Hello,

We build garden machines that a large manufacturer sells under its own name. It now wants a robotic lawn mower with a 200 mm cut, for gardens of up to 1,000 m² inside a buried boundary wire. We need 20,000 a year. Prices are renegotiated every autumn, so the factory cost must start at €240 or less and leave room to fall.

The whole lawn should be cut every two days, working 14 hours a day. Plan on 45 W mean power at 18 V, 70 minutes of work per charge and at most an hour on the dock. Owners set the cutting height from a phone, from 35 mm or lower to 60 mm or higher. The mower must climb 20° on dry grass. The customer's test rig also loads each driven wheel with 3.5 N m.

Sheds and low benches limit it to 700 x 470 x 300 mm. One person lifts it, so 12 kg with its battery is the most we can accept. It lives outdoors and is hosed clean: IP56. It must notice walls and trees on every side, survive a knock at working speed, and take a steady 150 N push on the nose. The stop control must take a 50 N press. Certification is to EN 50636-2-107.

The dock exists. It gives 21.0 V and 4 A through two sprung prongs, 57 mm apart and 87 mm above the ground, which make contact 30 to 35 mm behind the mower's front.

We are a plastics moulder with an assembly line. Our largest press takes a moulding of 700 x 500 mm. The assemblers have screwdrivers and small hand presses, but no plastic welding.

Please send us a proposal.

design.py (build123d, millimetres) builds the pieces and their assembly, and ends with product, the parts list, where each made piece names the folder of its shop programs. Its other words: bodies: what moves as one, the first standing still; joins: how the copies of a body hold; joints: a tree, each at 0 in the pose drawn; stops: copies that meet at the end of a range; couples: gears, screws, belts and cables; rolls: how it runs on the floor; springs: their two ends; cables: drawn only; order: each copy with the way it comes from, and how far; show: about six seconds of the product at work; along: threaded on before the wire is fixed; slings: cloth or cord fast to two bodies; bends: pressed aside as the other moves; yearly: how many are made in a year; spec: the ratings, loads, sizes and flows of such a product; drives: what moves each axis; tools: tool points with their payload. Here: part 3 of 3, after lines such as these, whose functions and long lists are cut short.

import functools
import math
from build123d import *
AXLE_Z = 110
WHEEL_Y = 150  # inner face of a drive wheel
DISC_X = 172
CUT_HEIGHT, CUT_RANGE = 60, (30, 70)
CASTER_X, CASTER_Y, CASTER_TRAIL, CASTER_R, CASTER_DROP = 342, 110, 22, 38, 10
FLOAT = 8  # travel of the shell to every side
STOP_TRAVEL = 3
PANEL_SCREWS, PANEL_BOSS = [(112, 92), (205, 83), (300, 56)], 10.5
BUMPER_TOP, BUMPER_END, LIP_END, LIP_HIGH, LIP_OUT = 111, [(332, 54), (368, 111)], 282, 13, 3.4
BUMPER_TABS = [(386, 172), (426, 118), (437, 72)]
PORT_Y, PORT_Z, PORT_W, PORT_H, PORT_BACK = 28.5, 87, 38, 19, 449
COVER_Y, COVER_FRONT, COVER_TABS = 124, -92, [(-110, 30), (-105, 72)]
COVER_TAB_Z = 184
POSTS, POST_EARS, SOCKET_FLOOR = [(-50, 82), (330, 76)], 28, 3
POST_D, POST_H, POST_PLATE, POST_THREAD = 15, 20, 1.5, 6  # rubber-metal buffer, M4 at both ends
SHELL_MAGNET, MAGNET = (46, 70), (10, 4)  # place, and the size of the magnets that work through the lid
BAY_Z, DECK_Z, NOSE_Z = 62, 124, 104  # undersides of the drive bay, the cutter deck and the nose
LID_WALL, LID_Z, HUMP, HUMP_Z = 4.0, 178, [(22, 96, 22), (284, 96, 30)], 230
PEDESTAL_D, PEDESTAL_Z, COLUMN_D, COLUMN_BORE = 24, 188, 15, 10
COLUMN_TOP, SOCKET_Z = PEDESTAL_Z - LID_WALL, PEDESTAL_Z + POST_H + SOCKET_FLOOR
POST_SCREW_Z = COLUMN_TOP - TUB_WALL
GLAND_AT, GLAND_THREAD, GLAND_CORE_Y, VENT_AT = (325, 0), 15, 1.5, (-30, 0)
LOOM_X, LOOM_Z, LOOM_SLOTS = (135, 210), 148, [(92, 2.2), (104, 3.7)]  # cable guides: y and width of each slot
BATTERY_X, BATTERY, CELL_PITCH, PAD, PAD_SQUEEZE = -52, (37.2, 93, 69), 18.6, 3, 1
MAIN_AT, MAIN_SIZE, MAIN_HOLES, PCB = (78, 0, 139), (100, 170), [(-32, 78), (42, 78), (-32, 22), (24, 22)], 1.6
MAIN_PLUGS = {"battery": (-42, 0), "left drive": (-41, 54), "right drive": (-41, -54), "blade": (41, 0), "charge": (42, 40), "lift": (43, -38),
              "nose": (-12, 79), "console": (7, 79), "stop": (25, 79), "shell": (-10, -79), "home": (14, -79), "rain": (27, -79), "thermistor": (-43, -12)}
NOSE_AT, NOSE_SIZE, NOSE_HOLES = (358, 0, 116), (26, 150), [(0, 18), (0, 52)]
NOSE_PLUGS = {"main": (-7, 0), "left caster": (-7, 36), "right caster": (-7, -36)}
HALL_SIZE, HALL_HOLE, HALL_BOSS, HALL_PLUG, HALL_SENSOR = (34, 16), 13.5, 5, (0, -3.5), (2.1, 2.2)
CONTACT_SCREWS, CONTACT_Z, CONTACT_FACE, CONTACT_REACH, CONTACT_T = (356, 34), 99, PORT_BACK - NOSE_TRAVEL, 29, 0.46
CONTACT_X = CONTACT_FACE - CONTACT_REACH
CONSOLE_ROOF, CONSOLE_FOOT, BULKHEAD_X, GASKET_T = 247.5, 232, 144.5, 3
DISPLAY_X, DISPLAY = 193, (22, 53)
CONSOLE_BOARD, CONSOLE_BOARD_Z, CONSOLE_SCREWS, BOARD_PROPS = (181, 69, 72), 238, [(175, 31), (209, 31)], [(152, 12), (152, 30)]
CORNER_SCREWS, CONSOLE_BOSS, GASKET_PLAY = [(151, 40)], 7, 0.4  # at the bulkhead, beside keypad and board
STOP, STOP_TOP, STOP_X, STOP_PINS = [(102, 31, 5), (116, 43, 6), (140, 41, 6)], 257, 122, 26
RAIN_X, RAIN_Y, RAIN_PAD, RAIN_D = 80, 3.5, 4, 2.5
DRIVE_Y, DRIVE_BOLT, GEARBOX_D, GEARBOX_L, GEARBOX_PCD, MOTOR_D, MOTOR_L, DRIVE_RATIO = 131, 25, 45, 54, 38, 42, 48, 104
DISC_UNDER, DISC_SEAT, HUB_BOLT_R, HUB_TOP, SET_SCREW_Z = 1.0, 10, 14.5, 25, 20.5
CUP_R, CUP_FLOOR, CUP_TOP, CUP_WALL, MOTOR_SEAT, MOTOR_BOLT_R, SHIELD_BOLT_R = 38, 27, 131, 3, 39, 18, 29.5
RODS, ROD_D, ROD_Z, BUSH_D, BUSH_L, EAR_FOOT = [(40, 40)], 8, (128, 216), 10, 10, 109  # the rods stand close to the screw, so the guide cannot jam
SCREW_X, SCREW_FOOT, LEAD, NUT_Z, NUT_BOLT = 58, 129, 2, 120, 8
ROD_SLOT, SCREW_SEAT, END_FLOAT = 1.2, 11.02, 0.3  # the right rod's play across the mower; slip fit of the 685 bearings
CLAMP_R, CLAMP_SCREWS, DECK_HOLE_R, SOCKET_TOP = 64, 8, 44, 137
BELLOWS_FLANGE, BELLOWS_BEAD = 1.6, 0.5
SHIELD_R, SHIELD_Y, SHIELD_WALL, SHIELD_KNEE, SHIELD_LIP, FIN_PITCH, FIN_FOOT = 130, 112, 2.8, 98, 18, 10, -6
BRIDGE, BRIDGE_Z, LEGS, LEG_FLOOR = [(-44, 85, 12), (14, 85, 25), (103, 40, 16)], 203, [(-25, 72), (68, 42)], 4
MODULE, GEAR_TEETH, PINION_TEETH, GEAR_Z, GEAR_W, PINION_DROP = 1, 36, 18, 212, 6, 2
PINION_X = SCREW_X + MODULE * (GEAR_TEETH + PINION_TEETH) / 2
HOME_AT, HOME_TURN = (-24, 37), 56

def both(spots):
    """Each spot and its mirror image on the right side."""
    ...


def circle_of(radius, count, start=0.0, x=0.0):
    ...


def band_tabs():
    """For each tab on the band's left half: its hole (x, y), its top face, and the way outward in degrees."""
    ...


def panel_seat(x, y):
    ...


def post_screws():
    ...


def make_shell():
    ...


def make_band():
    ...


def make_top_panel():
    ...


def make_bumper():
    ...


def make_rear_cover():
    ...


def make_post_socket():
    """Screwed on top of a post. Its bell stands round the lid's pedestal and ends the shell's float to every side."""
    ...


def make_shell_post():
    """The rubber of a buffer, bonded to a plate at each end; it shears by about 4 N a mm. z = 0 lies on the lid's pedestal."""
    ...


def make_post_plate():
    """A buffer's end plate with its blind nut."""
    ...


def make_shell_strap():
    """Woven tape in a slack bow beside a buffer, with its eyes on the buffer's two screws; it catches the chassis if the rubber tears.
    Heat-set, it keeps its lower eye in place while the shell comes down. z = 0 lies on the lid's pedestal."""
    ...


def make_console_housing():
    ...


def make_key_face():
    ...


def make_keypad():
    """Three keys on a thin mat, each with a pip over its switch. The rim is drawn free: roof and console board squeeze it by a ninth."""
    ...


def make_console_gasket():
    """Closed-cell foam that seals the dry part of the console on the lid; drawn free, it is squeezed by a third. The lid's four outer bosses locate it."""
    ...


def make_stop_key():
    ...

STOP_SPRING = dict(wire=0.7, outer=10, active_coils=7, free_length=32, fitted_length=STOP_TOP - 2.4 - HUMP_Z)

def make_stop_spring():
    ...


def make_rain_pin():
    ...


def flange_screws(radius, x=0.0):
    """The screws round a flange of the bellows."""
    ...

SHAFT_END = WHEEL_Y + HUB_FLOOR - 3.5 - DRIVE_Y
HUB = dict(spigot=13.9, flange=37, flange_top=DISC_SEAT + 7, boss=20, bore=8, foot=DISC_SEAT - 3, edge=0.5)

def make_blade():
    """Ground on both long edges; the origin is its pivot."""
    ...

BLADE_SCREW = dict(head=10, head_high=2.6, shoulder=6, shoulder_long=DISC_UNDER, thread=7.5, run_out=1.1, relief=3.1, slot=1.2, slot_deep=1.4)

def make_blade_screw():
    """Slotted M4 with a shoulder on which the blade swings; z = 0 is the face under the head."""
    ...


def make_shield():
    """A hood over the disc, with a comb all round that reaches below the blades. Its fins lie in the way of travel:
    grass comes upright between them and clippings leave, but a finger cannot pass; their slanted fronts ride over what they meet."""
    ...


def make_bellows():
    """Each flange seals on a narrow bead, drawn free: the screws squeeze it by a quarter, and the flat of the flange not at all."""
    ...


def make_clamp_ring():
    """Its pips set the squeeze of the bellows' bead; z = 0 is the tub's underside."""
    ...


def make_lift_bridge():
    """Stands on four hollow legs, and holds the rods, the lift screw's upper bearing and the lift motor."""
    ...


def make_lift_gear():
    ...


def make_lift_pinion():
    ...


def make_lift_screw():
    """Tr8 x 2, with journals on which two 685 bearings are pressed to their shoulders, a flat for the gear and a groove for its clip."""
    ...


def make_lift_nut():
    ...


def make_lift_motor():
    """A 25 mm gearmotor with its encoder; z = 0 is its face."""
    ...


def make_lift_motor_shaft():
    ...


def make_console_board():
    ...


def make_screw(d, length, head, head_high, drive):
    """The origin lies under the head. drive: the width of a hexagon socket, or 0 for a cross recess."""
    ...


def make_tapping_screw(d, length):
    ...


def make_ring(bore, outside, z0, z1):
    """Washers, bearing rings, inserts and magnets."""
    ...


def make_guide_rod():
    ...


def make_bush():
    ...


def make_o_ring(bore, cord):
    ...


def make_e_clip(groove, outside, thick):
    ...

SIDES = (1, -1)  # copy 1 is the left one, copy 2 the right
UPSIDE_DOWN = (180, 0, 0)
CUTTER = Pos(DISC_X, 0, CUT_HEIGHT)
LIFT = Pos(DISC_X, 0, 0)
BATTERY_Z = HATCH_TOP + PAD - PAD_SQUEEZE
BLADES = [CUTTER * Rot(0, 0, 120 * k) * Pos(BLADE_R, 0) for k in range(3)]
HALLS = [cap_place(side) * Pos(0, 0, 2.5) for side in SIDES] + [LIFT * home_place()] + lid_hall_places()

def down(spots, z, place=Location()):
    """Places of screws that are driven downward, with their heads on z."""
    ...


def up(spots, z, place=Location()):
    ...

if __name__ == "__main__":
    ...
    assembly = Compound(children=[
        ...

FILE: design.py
        *[at * Location((0, 0, DISC_UNDER), UPSIDE_DOWN) * make_ring(4, 5, -8, 0) for at in BLADES],  # Blade insert
        *[at * make_blade() for at in BLADES],  # Blade
        *[at * Rot(*UPSIDE_DOWN) * make_blade_screw() for at in BLADES],  # Blade screw
        CUTTER * make_bellows(),  # Bellows-1
        CUTTER * make_shield(),  # Shield-1
        *[at * make_tapping_screw(3.5, 13) for at in up(flange_screws(SHIELD_BOLT_R), CUP_FLOOR - BELLOWS_FLANGE - SHIELD_WALL, CUTTER)],  # Shield screw
        LIFT * Pos(0, 0, DECK_Z) * make_clamp_ring(),  # Clamp ring-1
        *[at * make_tapping_screw(3.5, 13) for at in up(flange_screws(CLAMP_R), DECK_Z - BELLOWS_FLANGE - 3, LIFT)],  # Clamp screw
        # Cutter lift
        *[at * make_bush() for at in up(both(RODS), EAR_FOOT, CUTTER) + down(both(RODS), CUP_TOP, CUTTER)],  # Guide bush
        CUTTER * Pos(*HOME_AT, CUP_TOP - 3) * make_ring(0, 6, 0, 3),  # Home magnet-1
        *[at * make_guide_rod() for at in down(both(RODS), ROD_Z[0], LIFT)],  # Guide rod
        LIFT * Pos(SCREW_X, 0) * make_lift_screw(),  # Lift screw-1
        CUTTER * Pos(SCREW_X, 0, NUT_Z) * make_lift_nut(),  # Lift nut-1
        *[at * make_tapping_screw(2.9, 13) for at in up(both([(SCREW_X, NUT_BOLT)]), NUT_Z - 3.5, CUTTER)],  # Nut screw
        *[LIFT * Pos(SCREW_X, 0, z) * make_ring(7, 11, 0, 5) for z in (SCREW_FOOT, BRIDGE_Z - END_FLOAT)],  # Screw bearing outer ring
        *[LIFT * Pos(SCREW_X, 0, z) * make_ring(5, 6.9, 0, 5) for z in (SCREW_FOOT, BRIDGE_Z - END_FLOAT)],  # Screw bearing inner ring
        LIFT * make_lift_bridge(),  # Lift bridge-1
        *[at * make_tapping_screw(4.2, 13) for at in down(both(LEGS), SOCKET_TOP + LEG_FLOOR, LIFT)],  # Bridge screw
        LIFT * Pos(PINION_X, 0, BRIDGE_Z) * make_lift_motor(),  # Lift motor-1
        LIFT * Pos(PINION_X, 0, BRIDGE_Z) * make_lift_motor_shaft(),  # Lift motor shaft-1
        *[at * make_screw(3, 6, 5.6, 2.4, 0) for at in down(both([(PINION_X, 8.5)]), BRIDGE_Z + 3, LIFT)],  # Lift motor screw
        LIFT * Pos(SCREW_X, 0, GEAR_Z) * make_lift_gear(),  # Lift gear-1
        LIFT * Pos(SCREW_X, 0, GEAR_Z + GEAR_W + 0.22) * make_e_clip(4, 9, 0.7),  # Gear clip-1
        LIFT * Pos(PINION_X, 0, GEAR_Z) * make_lift_pinion(),  # Lift pinion-1
        # Console
        Pos(0, 0, (HUMP_Z + CONSOLE_FOOT - GASKET_T) / 2) * make_console_gasket(),  # Console gasket-1
        Location() * make_console_housing(),  # Console housing-1
        Location() * make_key_face(),  # Key face-1
        Location() * make_keypad(),  # Keypad-1
        Pos(CONSOLE_BOARD[0], 0, CONSOLE_BOARD_Z) * make_console_board(),  # Console board-1
        *[at * make_tapping_screw(2.9, 19) for at in up(both(CONSOLE_SCREWS + CORNER_SCREWS), HUMP_Z - LID_WALL + 1)],  # Console screw
        Location() * make_stop_key(),  # Stop key-1
        Pos(STOP_X, 0, HUMP_Z + STOP_TRAVEL + 0.2) * make_ring(0, MAGNET[0], 0, MAGNET[1]),  # Stop magnet-1
        *[at * make_stop_spring() for at in down(both([(STOP_X, STOP_PINS)]), HUMP_Z)],  # Stop spring
        *[at * make_rain_pin() for at in down(both([(RAIN_X, RAIN_Y)]), HUMP_Z + RAIN_PAD)],  # Rain pin
        *[at * make_o_ring(RAIN_D, 1) for at in down(both([(RAIN_X, RAIN_Y)]), HUMP_Z + RAIN_PAD - 0.8)],  # Rain pin seal
        # Floating shell
        *[at * make_shell_post() for at in down(both(POSTS), PEDESTAL_Z)],  # Shell post
        *[at * make_post_plate() for at in down(both(POSTS), PEDESTAL_Z) + up(both(POSTS), PEDESTAL_Z + POST_H)],  # Post plate
        *[at * make_shell_strap() for at in down(both(POSTS), PEDESTAL_Z)],  # Shell strap
        *[at * make_o_ring(6, 1.5) for at in down(both(POSTS), COLUMN_TOP - 0.6)],  # Column seal
        *[at * make_screw(4, 12, 8, 3.1, 0) for at in up(both(POSTS), POST_SCREW_Z)],  # Post foot screw
        *[at * make_screw(4, 8, 8, 3.1, 0) for at in down(both(POSTS), SOCKET_Z)],  # Post head screw
        Location() * make_shell(),  # Shell-1
        Location() * make_band(),  # Band-1
        *[at * make_tapping_screw(2.9, 9.5) for spot, z, _ in band_tabs() for at in up(both([spot]), z - 3)],  # Band screw
        Location() * make_top_panel(),  # Top panel-1
        *[at * make_tapping_screw(2.9, 9.5) for spot in PANEL_SCREWS for at in up(both([spot]), panel_seat(*spot) - 2.5)],  # Panel screw
        Location() * make_bumper(),  # Bumper-1
        *[at * make_tapping_screw(3.5, 13) for at in up(both(BUMPER_TABS), BUMPER_TOP - 3.5)],  # Bumper screw
        Location() * make_rear_cover(),  # Rear cover-1
        *[at * make_ring(4, 5, -8, 0) for at in up(both(COVER_TABS), COVER_TAB_Z)],  # Cover insert
        *[at * make_screw(4, 10, 7.6, 2.2, 2.5) for at in up(both(COVER_TABS), COVER_TAB_Z - 3.1)],  # Cover screw
        *[at * make_post_socket() for at in down(both(POSTS), SOCKET_Z)],  # Post socket
        *[at * make_tapping_screw(3.5, 13) for at in up(post_screws(), SOCKET_Z - 4)],  # Socket screw
        *[at * make_ring(0, MAGNET[0], 0, MAGNET[1]) for at in down(both([SHELL_MAGNET]), HUMP_Z + 3)],  # Shell magnet
    ])


# ================================================================ Product
def all_of(name, last, first=1):
    return [f"{name}-{k}" for k in range(first, last + 1)]


def one(number, *names):
    return [f"{name}-{number}" for name in names]


def put(copies, way, travel):
    return {"put": [copies] if isinstance(copies, str) else copies, "from": way, "travel": travel}


def group(name, first, *steps):
    return {"group": name, "steps": [{"put": [first] if isinstance(first, str) else first}, *steps]}


def made(name, material, finish, **more):
    return {name: {"folder": name.lower().replace(" ", "_"), "material": material, "finish": finish, **more}}


def bought(what, *names, **more):
    return {name: {"bought": what, **more} for name in names}


def tapped(d, pitch, spots, z0, z1):
    return [{"male": False, "d": d, "pitch": pitch, "from": [*at, z0], "to": [*at, z1]} for at in spots]


def lead(d, finish, *points):
    """A cable through points ((x, y, z), direction); one that lies on another body than the chassis names it first."""
    return {"d": d, "finish": finish, "through": [[p[0] if len(p) > 2 else "chassis", list(p[-2]), list(p[-1])] for p in points]}


def main_plug(name, high, left=0, ahead=0):
    x, y = MAIN_PLUGS[name]
    return (MAIN_AT[0] + x + ahead, y + left, MAIN_AT[2] + PCB + high), DOWN


def guided(y, above=0):
    """Rearward through the slots of the tub's guides."""
    return [((x, y, LOOM_Z + above), BACK) for x in LOOM_X[::-1]]


def nose_plug(name):
    x, y = NOSE_PLUGS[name]
    return (NOSE_AT[0] + x, y, NOSE_AT[2] + PCB + 5), DOWN


def hall_plug(number):
    mouth = HALLS[number - 1] * Pos(*HALL_PLUG, PCB + 4.5)
    return tuple(mouth.position), tuple(mouth.z_axis.direction)


UP, DOWN, AHEAD, BACK, LEFT, RIGHT = [0, 0, 1], [0, 0, -1], [1, 0, 0], [-1, 0, 0], [0, 1, 0], [0, -1, 0]
GREY, RED, BLACK, DARK = "#9aa1a4 plastic", "#f2352b plastic", "#1c1c1e plastic", "#2c2d30 plastic"
STAINLESS = {"finish": "stainless steel", "material": "stainless steel 304"}
NAMED_SIDES = [(1, "left", 1), (2, "right", -1)]
GEARMOTOR = "brushless planetary gearbox motor 18 V 25 W, 104:1, 35 rpm, 3.5 N m, with Hall encoder and stainless output shaft"
BLADE_MOTOR = "brushless motor 57 x 72, 18 V 70 W, 2800 rpm, 0.24 N m, with Hall sensors and stainless shaft"
LIFT_MOTOR = "DC gear motor 25 mm, 18 V 3 W, 180 rpm, 0.04 N m, with encoder"
LEAD_SCREW = "lead screw Tr8x2 with machined ends and brass flange nut"
BUFFER = "rubber-metal buffer 15 x 20, M4 female at both ends, 45 Shore A, stainless plates"
HUB_THREADS = tapped(4, 0.7, circle_of(HUB_BOLT_R, 3, 60), DISC_SEAT, HUB["flange_top"])
HUB_THREADS += [{"male": False, "d": 4, "pitch": 0.7, "from": [HUB["boss"] / 2, 0, SET_SCREW_Z], "to": [HUB["bore"] / 2, 0, SET_SCREW_Z]}]

pieces = {
    **made("Shell", "ASA", GREY), **made("Band", "PC", "#111214 plastic"), **made("Top panel", "ASA", "#151517 plastic"), **made("Bumper", "ASA", DARK),
    **made("Rear cover", "ASA", GREY), **made("Post socket", "acetal (POM)", BLACK),
    **made("Wheel", "PP-GF30", BLACK), **made("Tyre", "rubber EPDM", "black rubber"), **made("Wheel ring", "ASA", RED), **made("Hub cover", "ASA", DARK),
    **made("Console housing", "ASA", DARK), **made("Key face", "PC", "#202124 smoked clear"), **made("Keypad", "silicone", "black rubber"),
    **made("Console gasket", "foam", "black foam"), **made("Stop key", "ASA", RED), **made("Stop spring", "stainless steel 304", "stainless steel"),
    **made("Rain pin", "stainless steel 304", "stainless steel"), **made("Tub", "PP-GF30", DARK), **made("Lid", "PP-GF30", BLACK),
    **made("Battery hatch", "PP-GF30", DARK),
    **made("Battery holder", "ABS V0", "#55585c plastic"), **made("Battery pad", "foam", "dark grey foam"), **made("Contact holder", "PA6-GF30", BLACK),
    **made("Charging contact", "phosphor bronze", "nickel"), **made("Drive housing", "PA6-GF30", "#3a3c40 plastic"),
    **made("Motor cup", "PA6-GF30", "#3a3c40 plastic"), **made("Disc hub", "aluminium 6061-T6", "aluminium", threads=HUB_THREADS),
    **made("Blade disc", "PA6-GF30", BLACK), **made("Blade", "stainless steel 420", "stainless steel"),
    **made("Blade screw", "stainless steel 304", "stainless steel", threads=[{"male": True, "d": 4, "pitch": 0.7, "from": [0, 0, -DISC_UNDER - BLADE_SCREW["run_out"]], "to": [0, 0, -DISC_UNDER - BLADE_SCREW["thread"]]}]),
    **made("Shield", "PP-GF30", BLACK), **made("Bellows", "rubber EPDM", "black rubber"), **made("Clamp ring", "PA6-GF30", BLACK), **made("Lift bridge", "PA6-GF30", "#55585c plastic"),
    **made("Lift gear", "acetal (POM)", "white plastic"), **made("Lift pinion", "PA6", "#e6dfc8 plastic"),
    **made("Caster fork", "PA6-GF30", BLACK), **made("Caster wheel", "PP", DARK), **made("Caster tyre", "TPE", "black rubber"), **made("Caster stem", "stainless steel 304", "stainless steel"),
    **made("Caster axle", "stainless steel 304", "stainless steel"), **made("Caster cap", "ABS", "#55585c plastic"),
    **made("Main board", "FR4", "green"), **made("Wire sensor board", "FR4", "green"), **made("Console board", "FR4", "black"), **made("Hall board", "FR4", "green"),
    **bought(GEARMOTOR, "Wheel gearbox", finish="steel", material="steel", grams=260, threads=tapped(4, 0.7, circle_of(GEARBOX_PCD / 2, 4), 0, -9)),
    **bought(GEARMOTOR, "Wheel shaft", finish="stainless steel", material="stainless steel 420", grams=210, threads=tapped(5, 0.8, [(0, 0)], SHAFT_END, SHAFT_END - 15)),
    **bought(GEARMOTOR, "Wheel motor", finish="aluminium", material="steel", grams=250), **bought(GEARMOTOR, "Wheel motor rotor", finish="steel", material="steel", grams=85),
    **bought(BLADE_MOTOR, "Blade motor", finish="aluminium", material="steel", grams=560, threads=tapped(4, 0.7, circle_of(MOTOR_BOLT_R, 4), 0, 9)),
    **bought(BLADE_MOTOR, "Blade motor rotor", finish="stainless steel", material="stainless steel 420", grams=260),
    **bought(LIFT_MOTOR, "Lift motor", finish="steel", material="steel", grams=100, threads=tapped(3, 0.5, both([(0, 8.5)]), 0, -5)),
    **bought(LIFT_MOTOR, "Lift motor shaft", finish="steel", material="steel", grams=2.5),
    **bought(LEAD_SCREW, "Lift screw", finish="stainless steel", material="stainless steel 304", grams=26), **bought(LEAD_SCREW, "Lift nut", finish="brass", material="brass", grams=12),
    **bought("lithium-ion battery pack 18 V 5 Ah, 5S2P, with protection board, thermistor and keyed plug", "Battery", finish="#3f6fd0 plastic", material="ABS", grams=510),
    **bought("hardened ground shaft 8 x 88", "Guide rod", finish="steel", material="hardened shaft steel", grams=35),
    **bought("flanged plain bearing 8 x 10 x 10", "Stem bush", "Guide bush", finish="#d9cf9a plastic", material="acetal (POM)", grams=0.6),
    **bought("radial shaft lip seal 12 x 22 x 5, NBR", "Wheel shaft seal", finish="black rubber", material="rubber NBR", grams=3),
    **bought("radial shaft lip seal 8 x 16 x 5, NBR", "Blade shaft seal", finish="black rubber", material="rubber NBR", grams=2),
    **bought("closed-cell EPDM sponge cord ring, 4 mm", "Lid seal", finish="#d8d8d4 foam", material="foam", grams=9),
    **bought("O-ring 76 x 2.5, EPDM", "Hatch seal", finish="black rubber", material="rubber EPDM", grams=1.4),
    **bought(BUFFER, "Shell post", finish="black rubber", material="rubber CR", grams=3.5),
    **bought(BUFFER, "Post plate", **STAINLESS, grams=2.8, threads=tapped(4, 0.7, [(0, 0)], 0, POST_THREAD)),
    **bought("woven polyamide tape 9 x 0.8, 51 long, heat-set to a C, with a melted eye of 4.5 at each end", "Shell strap", finish=BLACK, material="PA6", grams=0.4),
    **bought("membrane vent plug M12 x 1.5, IP67", "Vent", finish=BLACK, material="PA6", grams=3, threads=[{"male": True, "d": 12, "pitch": 1.5, "from": [0, 0, 0], "to": [0, 0, -10]}]),
    **bought("crimp ring terminal 4.3 for 1 mm2", "Ring terminal", finish="tin", material="copper", grams=0.3),
    **bought("cable gland M12 x 1.5, long thread, IP68, with a sealing insert for two cores of 2", "Gland", finish=BLACK, material="PA6", grams=4, threads=[{"male": True, "d": 12, "pitch": 1.5, "from": [0, 0, 0], "to": [0, 0, -GLAND_THREAD]}]),
    **bought("ISO4035 M12x1.5", "Lock nut"), **bought("ORING 48x2", "Drive seal"), **bought("ORING 15x2", "Cap seal"), **bought("ORING 4x1", "Screw seal", "Gearbox screw seal"), **bought("ORING 2.5x1", "Rain pin seal"),
    **bought("ORING 6x1.5", "Column seal"),
    **bought("BEARING 6901", "Wheel bearing outer ring", "Wheel bearing inner ring"), **bought("BEARING 685", "Screw bearing outer ring", "Screw bearing inner ring"),
    # Each magnet is glued with its north pole toward its sensor
    **bought("MAGNET 6x3", "Stem magnet", "Home magnet"), **bought("MAGNET 10x4", "Stop magnet", "Shell magnet"), **bought("INSERT M4x8", "Blade insert", "Cover insert", "Hatch insert", "Contact insert"),
    # Inside the sealed chassis
    **bought("DIN6799 4", "Gear clip"), **bought("ISO7045 M3x6", "Lift motor screw"), **bought("TAPPING 2.2x6.5", "Hall board screw"), **bought("TAPPING 2.2x9.5", "Cap screw"),
    **bought("TAPPING 2.9x9.5", "Main board screw", "Sensor board screw"), **bought("TAPPING 2.9x13", "Nut screw"), **bought("TAPPING 2.9x19", "Console screw"),
    **bought("TAPPING 3.5x13", "Holder screw"), **bought("TAPPING 4.2x13", "Bridge screw"),
    # In the wet. The metric screws of wheels, drives, cutter and posts, and the blade screws, have a thread-locking patch
    **bought("DIN6799 5", "Axle clip", **STAINLESS), **bought("DIN6799 7", "Stem clip", **STAINLESS), **bought("ISO7089 M5", "Wheel washer", **STAINLESS),
    **bought("ISO4762 M5x16", "Wheel screw", **STAINLESS), **bought("ISO4762 M4x12", "Gearbox screw", **STAINLESS), **bought("ISO4026 M4x6", "Set screw", **STAINLESS),
    **bought("ISO7380 M4x20", "Blade motor screw", **STAINLESS), **bought("ISO7380 M4x10", "Disc screw", "Cover screw", "Hatch screw", **STAINLESS),
    **bought("ISO7045 M4x8", "Contact screw", "Post head screw", **STAINLESS), **bought("ISO7045 M4x12", "Post foot screw", **STAINLESS),
    **bought("DIN137 M4", "Contact washer", **STAINLESS),  # pressed flat between screw and terminal; the strip lies on the brass insert, so no plastic is in the joint
    **bought("TAPPING 2.9x9.5", "Ring screw", "Band screw", "Panel screw", **STAINLESS),
    **bought("TAPPING 3.5x13", "Shield screw", "Clamp screw", "Bumper screw", "Socket screw", **STAINLESS),
    **bought("TAPPING 4.2x13", "Contact holder screw", "Drive screw", **STAINLESS), **bought("TAPPING 4.2x16", "Lid screw", **STAINLESS),
}

bodies = {
    "chassis": ["Tub-1"],
    "shell": one(1, "Shell", "Band", "Top panel", "Bumper", "Rear cover") + all_of("Band screw", 6) + all_of("Panel screw", 6) + all_of("Bumper screw", 6)
    + all_of("Cover insert", 4) + all_of("Cover screw", 4) + all_of("Post socket", 4) + all_of("Socket screw", 8) + all_of("Shell magnet", 2)
    + all_of("Post plate", 8, 5) + all_of("Post head screw", 4),
    "cutter": one(1, "Motor cup", "Blade shaft seal", "Blade motor", "Shield", "Home magnet", "Lift nut") + all_of("Blade motor screw", 4) + all_of("Shield screw", CLAMP_SCREWS)
    + all_of("Screw seal", 4) + all_of("Guide bush", 4) + all_of("Nut screw", 2),
    "disc": one(1, "Blade motor rotor", "Disc hub", "Set screw", "Blade disc") + all_of("Disc screw", 3) + all_of("Blade insert", 3) + all_of("Blade screw", 3),
    **{f"blade {k}": [f"Blade-{k}"] for k in (1, 2, 3)},
    "lift screw": one(1, "Lift screw", "Lift gear", "Gear clip") + all_of("Screw bearing inner ring", 2),
    "lift pinion": one(1, "Lift motor shaft", "Lift pinion"),
    "stop key": one(1, "Stop key", "Stop magnet"),
}
joins = [
    *[[f"Guide bush-{k}", "Motor cup-1", "press"] for k in (1, 2, 3, 4)], *[[f"Stem bush-{k}", "Tub-1", "press"] for k in (1, 2, 3, 4)],
    # The knurled inserts are pressed in hot, and the melt closes round them
    *[[f"Blade insert-{k}", "Blade disc-1", "press"] for k in (1, 2, 3)], *[[f"Cover insert-{k}", "Shell-1", "press"] for k in (1, 2, 3, 4)],
    *[[f"Hatch insert-{k}", "Tub-1", "press"] for k in (1, 2, 3, 4)], *[[f"Contact insert-{k}", "Contact holder-1", "press"] for k in (1, 2)],
    *[[f"Battery pad-{k}", "Battery-1", "glue"] for k in (1, 2)],  # self-adhesive
    ["Blade shaft seal-1", "Motor cup-1", "press"], ["Home magnet-1", "Motor cup-1", "glue"], ["Stop magnet-1", "Stop key-1", "glue"], ["Key face-1", "Console housing-1", "glue"],
    ["Lift gear-1", "Lift screw-1", "press"], ["Gear clip-1", "Lift screw-1", "snap"], ["Lift pinion-1", "Lift motor shaft-1", "press"],
    ["Guide rod-1", "Tub-1", "press"],  # the other rod and the outer rings of the screw's bearings are shut in between tub and bridge
]
joints = [
    {"name": "cutter lift", "type": "slide", "on": "chassis", "moves": "cutter", "at": [DISC_X + RODS[0][0], 0, CUT_HEIGHT + EAR_FOOT], "axis": UP, "range": [z - CUT_HEIGHT for z in CUT_RANGE]},
    {"name": "blade disc", "type": "hinge", "on": "cutter", "moves": "disc", "at": [DISC_X, 0, CUT_HEIGHT + MOTOR_SEAT], "axis": UP},
    *[{"name": f"blade {k}", "type": "hinge", "on": "disc", "moves": f"blade {k}", "at": list(at.position), "axis": UP, "holds_by": "load"} for k, at in enumerate(BLADES, 1)],
    {"name": "lift screw", "type": "hinge", "on": "chassis", "moves": "lift screw", "at": [DISC_X + SCREW_X, 0, BRIDGE_Z], "axis": UP},
    {"name": "lift pinion", "type": "hinge", "on": "chassis", "moves": "lift pinion", "at": [DISC_X + PINION_X, 0, BRIDGE_Z], "axis": UP},
    # The four posts are screwed to chassis and shell: they carry the one by the other, lean with the shell and bring it back to the middle.
    {"name": "shell float", "type": "slide", "on": "chassis", "moves": "shell", "at": [DISC_X, 0, SOCKET_Z], "axis": AHEAD, "range": [-FLOAT, FLOAT]},
    {"name": "stop key", "type": "slide", "on": "chassis", "moves": "stop key", "at": [STOP_X, 0, CONSOLE_ROOF], "axis": DOWN, "range": [0, STOP_TRAVEL]},
]
couples = [
    {"follows": "lift screw", "drive": "cutter lift", "ratio": -360 / LEAD, "between": ["Lift screw-1", "Lift nut-1"], "unit": True},
    {"follows": "lift pinion", "drive": "lift screw", "ratio": -GEAR_TEETH / PINION_TEETH, "between": ["Lift pinion-1", "Lift gear-1"]},
]
drives = [
    {"joint": "cutter lift", "by": ["Lift motor-1", "Lift motor shaft-1"], "rated": 80, "peak": 150, "speed": 3},
    {"joint": "blade disc", "by": ["Blade motor-1", "Blade motor rotor-1"], "rated": 0.24, "peak": 0.3, "speed": 2800 * 6},
]
stops = [{"joint": "shell float", "at": way * FLOAT, "between": ["Post socket-1", "Lid-1"]} for way in (1, -1)]
stops += [{"joint": "stop key", "at": 0, "between": ["Stop key-1", "Console housing-1"]}, {"joint": "stop key", "at": STOP_TRAVEL, "between": ["Stop key-1", "Lid-1"]}]
caster_steps, drive_steps, wheel_steps = [], [], []
for k, name, side in NAMED_SIDES:
    out, inward = [0, side, 0], [0, -side, 0]
    ring_screws = all_of("Ring screw", 6 * k, 6 * k - 5)
    bodies[f"{name} wheel"] = one(k, "Wheel shaft", "Wheel bearing inner ring", "Wheel", "Tyre", "Wheel ring", "Wheel washer", "Wheel screw", "Hub cover") + ring_screws
    bodies[f"{name} rotor"] = one(k, "Wheel motor rotor")
    bodies[f"{name} caster"] = one(k, "Caster fork", "Caster stem", "Caster axle", "Axle clip", "Stem clip", "Stem magnet")
    bodies[f"{name} caster wheel"] = one(k, "Caster wheel", "Caster tyre")
    joins += [[*one(k, a, b), how] for a, b, how in (
        ("Hub cover", "Wheel ring", "snap"), ("Caster tyre", "Caster wheel", "overmould"), ("Caster stem", "Caster fork", "press"), ("Stem magnet", "Caster stem", "glue"), ("Stem clip", "Caster stem", "snap"),
        ("Axle clip", "Caster axle", "snap"), ("Wheel shaft seal", "Drive housing", "press"), ("Wheel bearing outer ring", "Drive housing", "press"),
        ("Wheel bearing inner ring", "Wheel shaft", "press"))]
    joins += [[f"Shell magnet-{k}", "Shell-1", "glue"], [f"Rain pin-{k}", "Lid-1", "press"], [f"Screw bearing inner ring-{k}", "Lift screw-1", "press"]]
    joints += [
        {"name": f"{name} wheel", "type": "hinge", "on": "chassis", "moves": f"{name} wheel", "at": [0, side * WHEEL_Y, AXLE_Z], "axis": LEFT},
        {"name": f"{name} rotor", "type": "hinge", "on": "chassis", "moves": f"{name} rotor", "at": [0, side * (DRIVE_Y - GEARBOX_L), AXLE_Z], "axis": LEFT},
        {"name": f"{name} caster", "type": "turn-slide", "on": "chassis", "moves": f"{name} caster", "at": [CASTER_X, side * CASTER_Y, NOSE_Z], "axis": UP, "range": [-CASTER_DROP, 0],
         "holds_by": "load", "lifted": True},
        {"name": f"{name} caster wheel", "type": "hinge", "on": f"{name} caster", "moves": f"{name} caster wheel", "at": [CASTER_X - CASTER_TRAIL, side * CASTER_Y, CASTER_R], "axis": LEFT},
    ]
    couples += [{"follows": f"{name} rotor", "drive": f"{name} wheel", "ratio": DRIVE_RATIO, "between": one(k, "Wheel motor rotor", "Wheel shaft"), "unit": True}]
    drives += [{"joint": f"{name} wheel", "by": one(k, "Wheel motor", "Wheel motor rotor"), "rated": 3.5, "peak": 7, "speed": 35 * 6}]
    caster_steps += [  # the tyre is injected round its wheel in a second mould
        group(f"{name} caster", f"Caster fork-{k}", put(f"Caster stem-{k}", DOWN, 110), group(f"{name} caster wheel", f"Caster wheel-{k}", {"put": [f"Caster tyre-{k}"], "in_place": "poured"}),
              put(f"@{name} caster wheel", DOWN, 60), put(f"Caster axle-{k}", RIGHT, 55), put(f"Axle clip-{k}", BACK, 12)),
        put(f"@{name} caster", DOWN, 70), put(f"Stem clip-{k}", inward, 12), put(f"Stem magnet-{k}", UP, 30), put(f"Cap seal-{k}", UP, 45), put(f"Caster cap-{k}", UP, 45),
        put(f"Hall board-{k}", UP, 30), put(all_of("Cap screw", 2 * k, 2 * k - 1), UP, 35),
    ]
    # The shaft is drawn into its bearing against a sleeve on the inner ring, through the empty seal seat; the greased lip seal follows over a thin fitting cone
    drive_steps += [
        group(f"{name} drive", f"Drive housing-{k}", put(one(k, "Wheel bearing outer ring", "Wheel bearing inner ring"), inward, 15),
              put(all_of("Gearbox screw seal", 4 * k, 4 * k - 3), inward, 10),
              put(one(k, "Wheel gearbox", "Wheel motor", "Wheel motor rotor", "Wheel shaft"), inward, 50), put(all_of("Gearbox screw", 4 * k, 4 * k - 3), out, 45),
              put(f"Wheel shaft seal-{k}", out, 40), put(f"Drive seal-{k}", inward, 110)),
        put(f"@{name} drive", out, 125), put(all_of("Drive screw", 4 * k, 4 * k - 3), out, 30),
    ]
    wheel_steps += [
        group(f"{name} wheel", f"Wheel-{k}", put(f"Tyre-{k}", out, 50), put(f"Wheel ring-{k}", out, 15), put(ring_screws, inward, 55)),
        put(f"@{name} wheel", out, 40), put(f"Wheel washer-{k}", out, 30), put(f"Wheel screw-{k}", out, 45), put(f"Hub cover-{k}", out, 15),
    ]

order = [
    {"put": ["Tub-1"]}, put(all_of("Hatch insert", 4), DOWN, 15), put(all_of("Stem bush", 2), DOWN, 15), put(all_of("Stem bush", 4, 3), UP, 55), put("Gland-1", DOWN, 20), put("Lock nut-1", UP, 55), *caster_steps,
    # Cutter and lift
    put("Guide rod-1", UP, 35),
    group("cutter", "Motor cup-1", put(all_of("Guide bush", 2), DOWN, 15), put(all_of("Guide bush", 4, 3), UP, 15), put("Home magnet-1", UP, 10), put("Blade shaft seal-1", UP, 110),
          put(all_of("Screw seal", 4), UP, 100), put(one(1, "Blade motor", "Blade motor rotor"), UP, 130), put(all_of("Blade motor screw", 4), DOWN, 25),
          put(one(1, "Lift nut", "Lift screw"), DOWN, 65), put(all_of("Nut screw", 2), DOWN, 20),
          put(one(1, "Screw bearing outer ring", "Screw bearing inner ring"), DOWN, 15), put(one(2, "Screw bearing outer ring", "Screw bearing inner ring"), UP, 30)),
    put("@cutter", UP, 170), put("Guide rod-2", UP, 95), put("Main board-1", UP, 90), put(all_of("Main board screw", 8), UP, 30),
    group("bridge", "Lift bridge-1", put(one(1, "Lift motor", "Lift motor shaft"), DOWN, 25),
          put(all_of("Lift motor screw", 2), UP, 20), put("Lift pinion-1", UP, 15), put("Hall board-3", UP, 15), put(all_of("Hall board screw", 2), UP, 20)),
    put("@bridge", UP, 90), put(all_of("Bridge screw", 4), UP, 95), put("Lift gear-1", UP, 15), put("Gear clip-1", BACK, 10),
    put("Disc hub-1", DOWN, 25), put("Set screw-1", AHEAD, 20), put("Bellows-1", DOWN, 75), put("Clamp ring-1", DOWN, 75), put(all_of("Clamp screw", CLAMP_SCREWS), DOWN, 70),
    put("Shield-1", DOWN, 30), put(all_of("Shield screw", CLAMP_SCREWS), DOWN, 35),
    group("disc", "Blade disc-1", put(all_of("Blade insert", 3), DOWN, 15), put(all_of("Blade", 3), DOWN, 10), put(all_of("Blade screw", 3), DOWN, 15)),
    put("@disc", DOWN, 25), put(all_of("Disc screw", 3), DOWN, 20), *drive_steps,
    # Electrics
    put("Battery holder-1", UP, 110), put(all_of("Holder screw", 2), UP, 110),
    put("Wire sensor board-1", UP, 45), put(all_of("Sensor board screw", 4), UP, 55),
    group("contacts", "Contact holder-1", put(all_of("Contact insert", 2), UP, 15), put(all_of("Charging contact", 2), UP, 30), put(all_of("Ring terminal", 2), UP, 10),
          put(all_of("Contact washer", 2), UP, 10), put(all_of("Contact screw", 2), UP, 15)),
    put("@contacts", DOWN, 25), put(all_of("Contact holder screw", 2), DOWN, 25),
    # Lid with the console
    group("console", "Console housing-1", put("Key face-1", UP, 10), put("Keypad-1", DOWN, 25), put("Console board-1", DOWN, 15),
          group("stop key", "Stop key-1", put("Stop magnet-1", DOWN, 10)), put("@stop key", DOWN, 30)),

    group("lid", "Lid-1", put("Vent-1", UP, 15), put("Lock nut-2", DOWN, 25), put(all_of("Rain pin seal", 2), UP, 10), put(all_of("Rain pin", 2), UP, 15),
          put("Console gasket-1", UP, 20), put(all_of("Stop spring", 2), UP, 25), put("@console", UP, 30), put(all_of("Console screw", 6), DOWN, 80), put(all_of("Hall board", 6, 4), DOWN, 70), put(all_of("Hall board screw", 8, 3), DOWN, 80)),
    put("Lid seal-1", UP, 75), put(all_of("Column seal", 4), UP, 10), put("@lid", UP, 75), put(all_of("Lid screw", 14), UP, 30), *wheel_steps,
    # Shell
    *[group(f"post {k}", f"Post socket-{k}", group(f"buffer {k}", one(k, "Shell post", "Post plate") + [f"Post plate-{k + 4}"], put(f"Shell strap-{k}", AHEAD, 15)), put(f"@buffer {k}", DOWN, 35), put(f"Post head screw-{k}", UP, 15)) for k in (1, 2, 3, 4)],
    group("shell", "Shell-1", put(all_of("Cover insert", 4), DOWN, 15), put("Top panel-1", UP, 25), put(all_of("Panel screw", 6), DOWN, 25), put("Band-1", DOWN, 200), put(all_of("Band screw", 6), DOWN, 25),
          put("Bumper-1", DOWN, 80), put(all_of("Bumper screw", 6), DOWN, 25), put("Rear cover-1", DOWN, 60), put(all_of("Cover screw", 4), DOWN, 25),
          put(all_of("Shell magnet", 2), DOWN, 15), *[put(f"@post {k}", DOWN, 30) for k in (1, 2, 3, 4)], put(all_of("Socket screw", 8), DOWN, 20)),
    put("@shell", UP, 230), put(all_of("Post foot screw", 4), DOWN, 140),
    # The battery goes in last, from below, and comes out the same way
    group("battery", "Battery-1", put("Battery pad-1", DOWN, 10), put("Battery pad-2", UP, 10)), put("@battery", DOWN, 90),
    group("hatch", "Battery hatch-1", put("Hatch seal-1", UP, 15)), put("@hatch", DOWN, 15), put(all_of("Hatch screw", 4), DOWN, 20),
]

# Supply rails
#   PACK  18 V (15 to 21), 15 A fuse: from the battery, J1; its thermistor, J3. It ends at the main switch, which the console's middle key closes and the controller holds.
#   VBAT  behind the main switch: the four bridges. The dock is a charger of 21.0 V and 4 A; from the nose contacts, J2, it passes a 6.3 A fuse, the charge switch and two blocking diodes.
#         The controller opens that switch when the current has fallen to 0.2 A, and comparators hold it open with the pack under 0 or over 45 C.
#   5 V   1 A, step-down converter on the main board, from VBAT or the dock: Hall sensors of the motors, comparators, buzzer.
#   3.3 V 0.5 A, regulator on the main board: controller, stop latch, Wi-Fi module, tilt sensor, Hall boards, wire amplifiers, console.
# Loads and inputs
#   wheel motors 1.5 A and blade motor 4.8 A, each with three Hall sensors: a bridge of six transistors each, which a shunt and comparator limit to 3 A and 6 A; J4 to J6, 8 cores
#   lift motor 0.17 A (limited to 0.32 A) with its encoder: H-bridge, J7, 5 cores. No friction brakes: the bridges brake by pulsing their lower transistors
#   stop key: two Hall channels, J10. Either one, a broken lead, or both casters dropping clears a latch that cuts all four drives until the start key is pressed
#   wire coils and the casters' lift sensors: J8; console: J9; both collision sensors, two channels each: J11; lift home: J12; rain pins: J13
PACK_TOP = BATTERY_Z + BATTERY[2]
cables = [
    # The pack's leads lie in a loop over the holder: they pay out 90, so the pack is unplugged outside the hatch
    *[lead(3, finish, ((BATTERY_X - y, 3, PACK_TOP), UP), ((BATTERY_X - y, 19, 156), LEFT), ((BATTERY_X - y, 42, 156), LEFT), ((-37, 57 + y, 156), AHEAD), ((-22 + y, 42, 156), RIGHT),
           ((-22 + y, 17, 156), RIGHT), ((-5, y, 158), (1, 0, 0.2)), ((23, y, 167), AHEAD), main_plug("battery", 12, y)) for y, finish in ((2.5, "red rubber"), (-2.5, "black rubber"))],
    lead(2, "yellow rubber", ((BATTERY_X, -3.5, PACK_TOP), UP), ((BATTERY_X, -16, 153), RIGHT), ((BATTERY_X, -46, 153), RIGHT), ((-38, -60, 153), AHEAD), ((-24, -46, 153), LEFT),
         ((-24, -22, 153), LEFT), ((-8, -6.5, 153), AHEAD), ((24, -8, 160), (1, -0.2, 0)), main_plug("thermistor", 9)),
    *[lead(5.5, "black rubber", ((0, side * (DRIVE_Y - GEARBOX_L - MOTOR_L), AXLE_Z), (0, -side, 0)), ((0, side * 11, 129), UP), ((16, side * 15, 159), (1, 0.15 * side, 0.8)), ((36, side * 18, 178), (0.5, 0.3 * side, 1)),
           ((42, side * 37, 190), (0, side, 0)), ((39, side * 55, 171), (-0.15, 0, -1)), main_plug(f"{name} drive", 10)) for _, name, side in NAMED_SIDES],
    # The loop behind the bridge pays out as the cutter sinks
    lead(5.5, "black rubber", ("cutter", (DISC_X, 0, CUT_HEIGHT + MOTOR_SEAT + 72), UP), ((DISC_X + 3, -2, 199), UP), ((DISC_X - 15, -10, 219), (-1, -0.5, 0)), ((118, -30, 219), (-1, -0.3, 0)),
         ((91, -36, 197), (0, 0.1, -1)), ((101, -16, 176), (0.6, 1, -0.45)), main_plug("blade", 10)),
    lead(3.5, "grey rubber", ((DISC_X + PINION_X, -10, BRIDGE_Z - 56), RIGHT), ((257, -68, 148), (-0.3, -1, 0)), *guided(-104), ((114, -86, 160), (0, 1, 0.4)), ((120, -54, 165), LEFT), main_plug("lift", 9)),
    *[lead(2, finish, ((CONTACT_X - 4, side * PORT_Y, CONTACT_Z + 1.6), BACK), ((370, side * 22, 99.5), BACK), ((352, side * 19, 99.5), BACK), ((342, side * 14, 86), (-0.1, -0.4 * side, -1)), ((333, side * 5, 73), (-1, -0.5 * side, 0)),
           ((GLAND_AT[0], side * GLAND_CORE_Y, NOSE_Z - 22), UP), ((GLAND_AT[0], side * GLAND_CORE_Y, NOSE_Z + GLAND_THREAD + 2), UP), ((305 + side * 1.2, 40, 144 - side * 1.5), (-1, 1.6, 0.2)), *guided(92, -side * 1.1),
           ((120 + side * 1.2, 78, 160 - side), (0, -1, 0.6)), ((120 + side * 1.2, 54, 166), RIGHT), main_plug("charge", 11, side * 2)) for side, finish in ((1, "red rubber"), (-1, "black rubber"))],
    lead(3.5, "white rubber", (nose_plug("main")[0], UP), ((338, 14, 145), (-1, 1, 0.4)), ((285, 85, 152), (-1, 0.7, 0)), *guided(104), ((90, 103, 158), (-1, -0.1, 0.3)), ((70, 91, 161), (-0.5, -1, 0)), main_plug("nose", 5)),
    *[lead(3.5, "white rubber", hall_plug(k), ((345, side * 92, 158), (0.2, -side, 0)), ((351, side * 50, 142), (0, -side, -0.6)), nose_plug(f"{name} caster")) for k, name, side in NAMED_SIDES],
    # The home sensor has three cores, the other Hall boards four
    lead(2.6, "white rubber", hall_plug(3), ((142, 37, 224.5), (-1, 0.3, 0)), ((118, 41, 208), (-0.3, -0.2, -1)), ((100, 16, 168), (-0.3, -1, -0.3)), ((92, -62, 162), RIGHT), main_plug("home", 5)),
    # The five leads of the lid have slack: it lifts 80 before they are unplugged
    lead(3.5, "white rubber", hall_plug(4), ((104, 6, 199), (-1, 0.3, 0)), ((70, 12, 197), BACK), ((52, 31, 196), LEFT), ((70, 50, 193), AHEAD), ((96, 64, 178), (0.7, 0.7, -1)), main_plug("stop", 5)),
    lead(3.5, "white rubber", hall_plug(5), ((64, 70, 201), (1, -0.5, 0)), ((84, 44, 205), RIGHT), ((62, 0, 206), (-0.6, -1, 0)), ((54, -36, 200), (0, -1, -0.4)), ((62, -68, 174), (0.15, -0.7, -1)), main_plug("shell", 5, 0, -4)),
    lead(3.5, "white rubber", hall_plug(6), ((52, -55, 203), (0.8, 1, 0)), ((70, -28, 198), (0.2, 1, -0.2)), ((71, -12, 182), DOWN), ((73, -28, 168), RIGHT), ((72, -64, 161), (0, -1, -0.15)), main_plug("shell", 5, 0, 4)),
    lead(3.5, "white rubber", ((DISPLAY_X, 0, CONSOLE_BOARD_Z - 5), DOWN), ((DISPLAY_X - 8, 10, 221), (-1, 1.2, 0)), ((160, 20, 221), BACK), ((132, 24, 221), BACK), ((100, 26, 213), (-1, 0, -0.4)),
         ((72, 28, 184), (-0.5, 0, -1)), ((70, 46, 166), (0.2, 1, -0.1)), ((82, 68, 161), (0.5, 1, -0.3)), main_plug("console", 5)),
    *[lead(1.3, "yellow rubber", ((RAIN_X, side * RAIN_Y, HUMP_Z + RAIN_PAD - 9), DOWN), ((66, side - 10, 214 - side), (-1, -0.6, 0)), ((52, -30, 213 - side), RIGHT), ((76, -50, 210 - side), AHEAD),
           ((112 + side, -66, 200), (0.3, -0.6, -1)), main_plug("rain", 5, 0, side)) for side in SIDES],
]

product = {
    "name": "Robotic lawn mower",
    "yearly": 20000,
    "pieces": pieces, "bodies": bodies, "joins": joins, "joints": joints, "stops": stops, "couples": couples, "drives": drives,
    "tools": [{"on": "Blade disc-1", "at": [DISC_X, 0, CUT_HEIGHT], "payload_kg": 0}],
    "rolls": {"along": AHEAD, "wheels": [[f"{name} {kind}", f"{piece}-{k}"] for kind, piece in (("wheel", "Tyre"), ("caster wheel", "Caster tyre")) for k, name, _ in NAMED_SIDES]},
    "springs": [{"copy": f"Stop spring-{k}", "from": ["chassis", [STOP_X, side * STOP_PINS, HUMP_Z]], "to": ["stop key", [STOP_X, side * STOP_PINS, HUMP_Z + STOP_SPRING["fitted_length"]]]} for k, _, side in NAMED_SIDES],
    "bends": [[f"Shell post-{k}", other] for k in (1, 2, 3, 4) for other in (f"Post plate-{k + 4}", f"Post head screw-{k}")],
    # A moulded boot, clamped at both ends, which folds and carries nothing; and the tapes, which hang slack unless a buffer tears
    "slings": [["Bellows-1", "chassis", "cutter"], *[[f"Shell strap-{k}", "chassis", "shell"] for k in (1, 2, 3, 4)]],
    "cables": cables, "order": order,
    "show": [
        {"move": {"cutter lift": 10, "blade disc": 360}, "seconds": 1},
        {"move": {"cutter lift": -30, "blade disc": 1440, "roll": 150}, "seconds": 1.5},
        {"move": {"blade disc": 3600, "roll": 700}, "seconds": 2, "steady": True},
        {"move": {"shell float": -FLOAT, "blade disc": 3960}, "seconds": 0.3},
        {"move": {"shell float": 0, "roll": 450, "cutter lift": 0, "blade disc": 5040}, "seconds": 1.2},
        {"move": {"stop key": STOP_TRAVEL}, "seconds": 0.3},
    ],
    "spec": {"size": [600, 420, 250], "grams": 10900, "volts": 18, "watts": 45, "ip": 56, "run_hours": 1.17,
             "loads": [{"joint": f"{name} wheel", "newton_metres": 3.5} for _, name, _ in NAMED_SIDES] + [{"on": "Bumper-1", "newtons": 150, "way": BACK}, {"joint": "stop key", "newtons": 50}]},
}
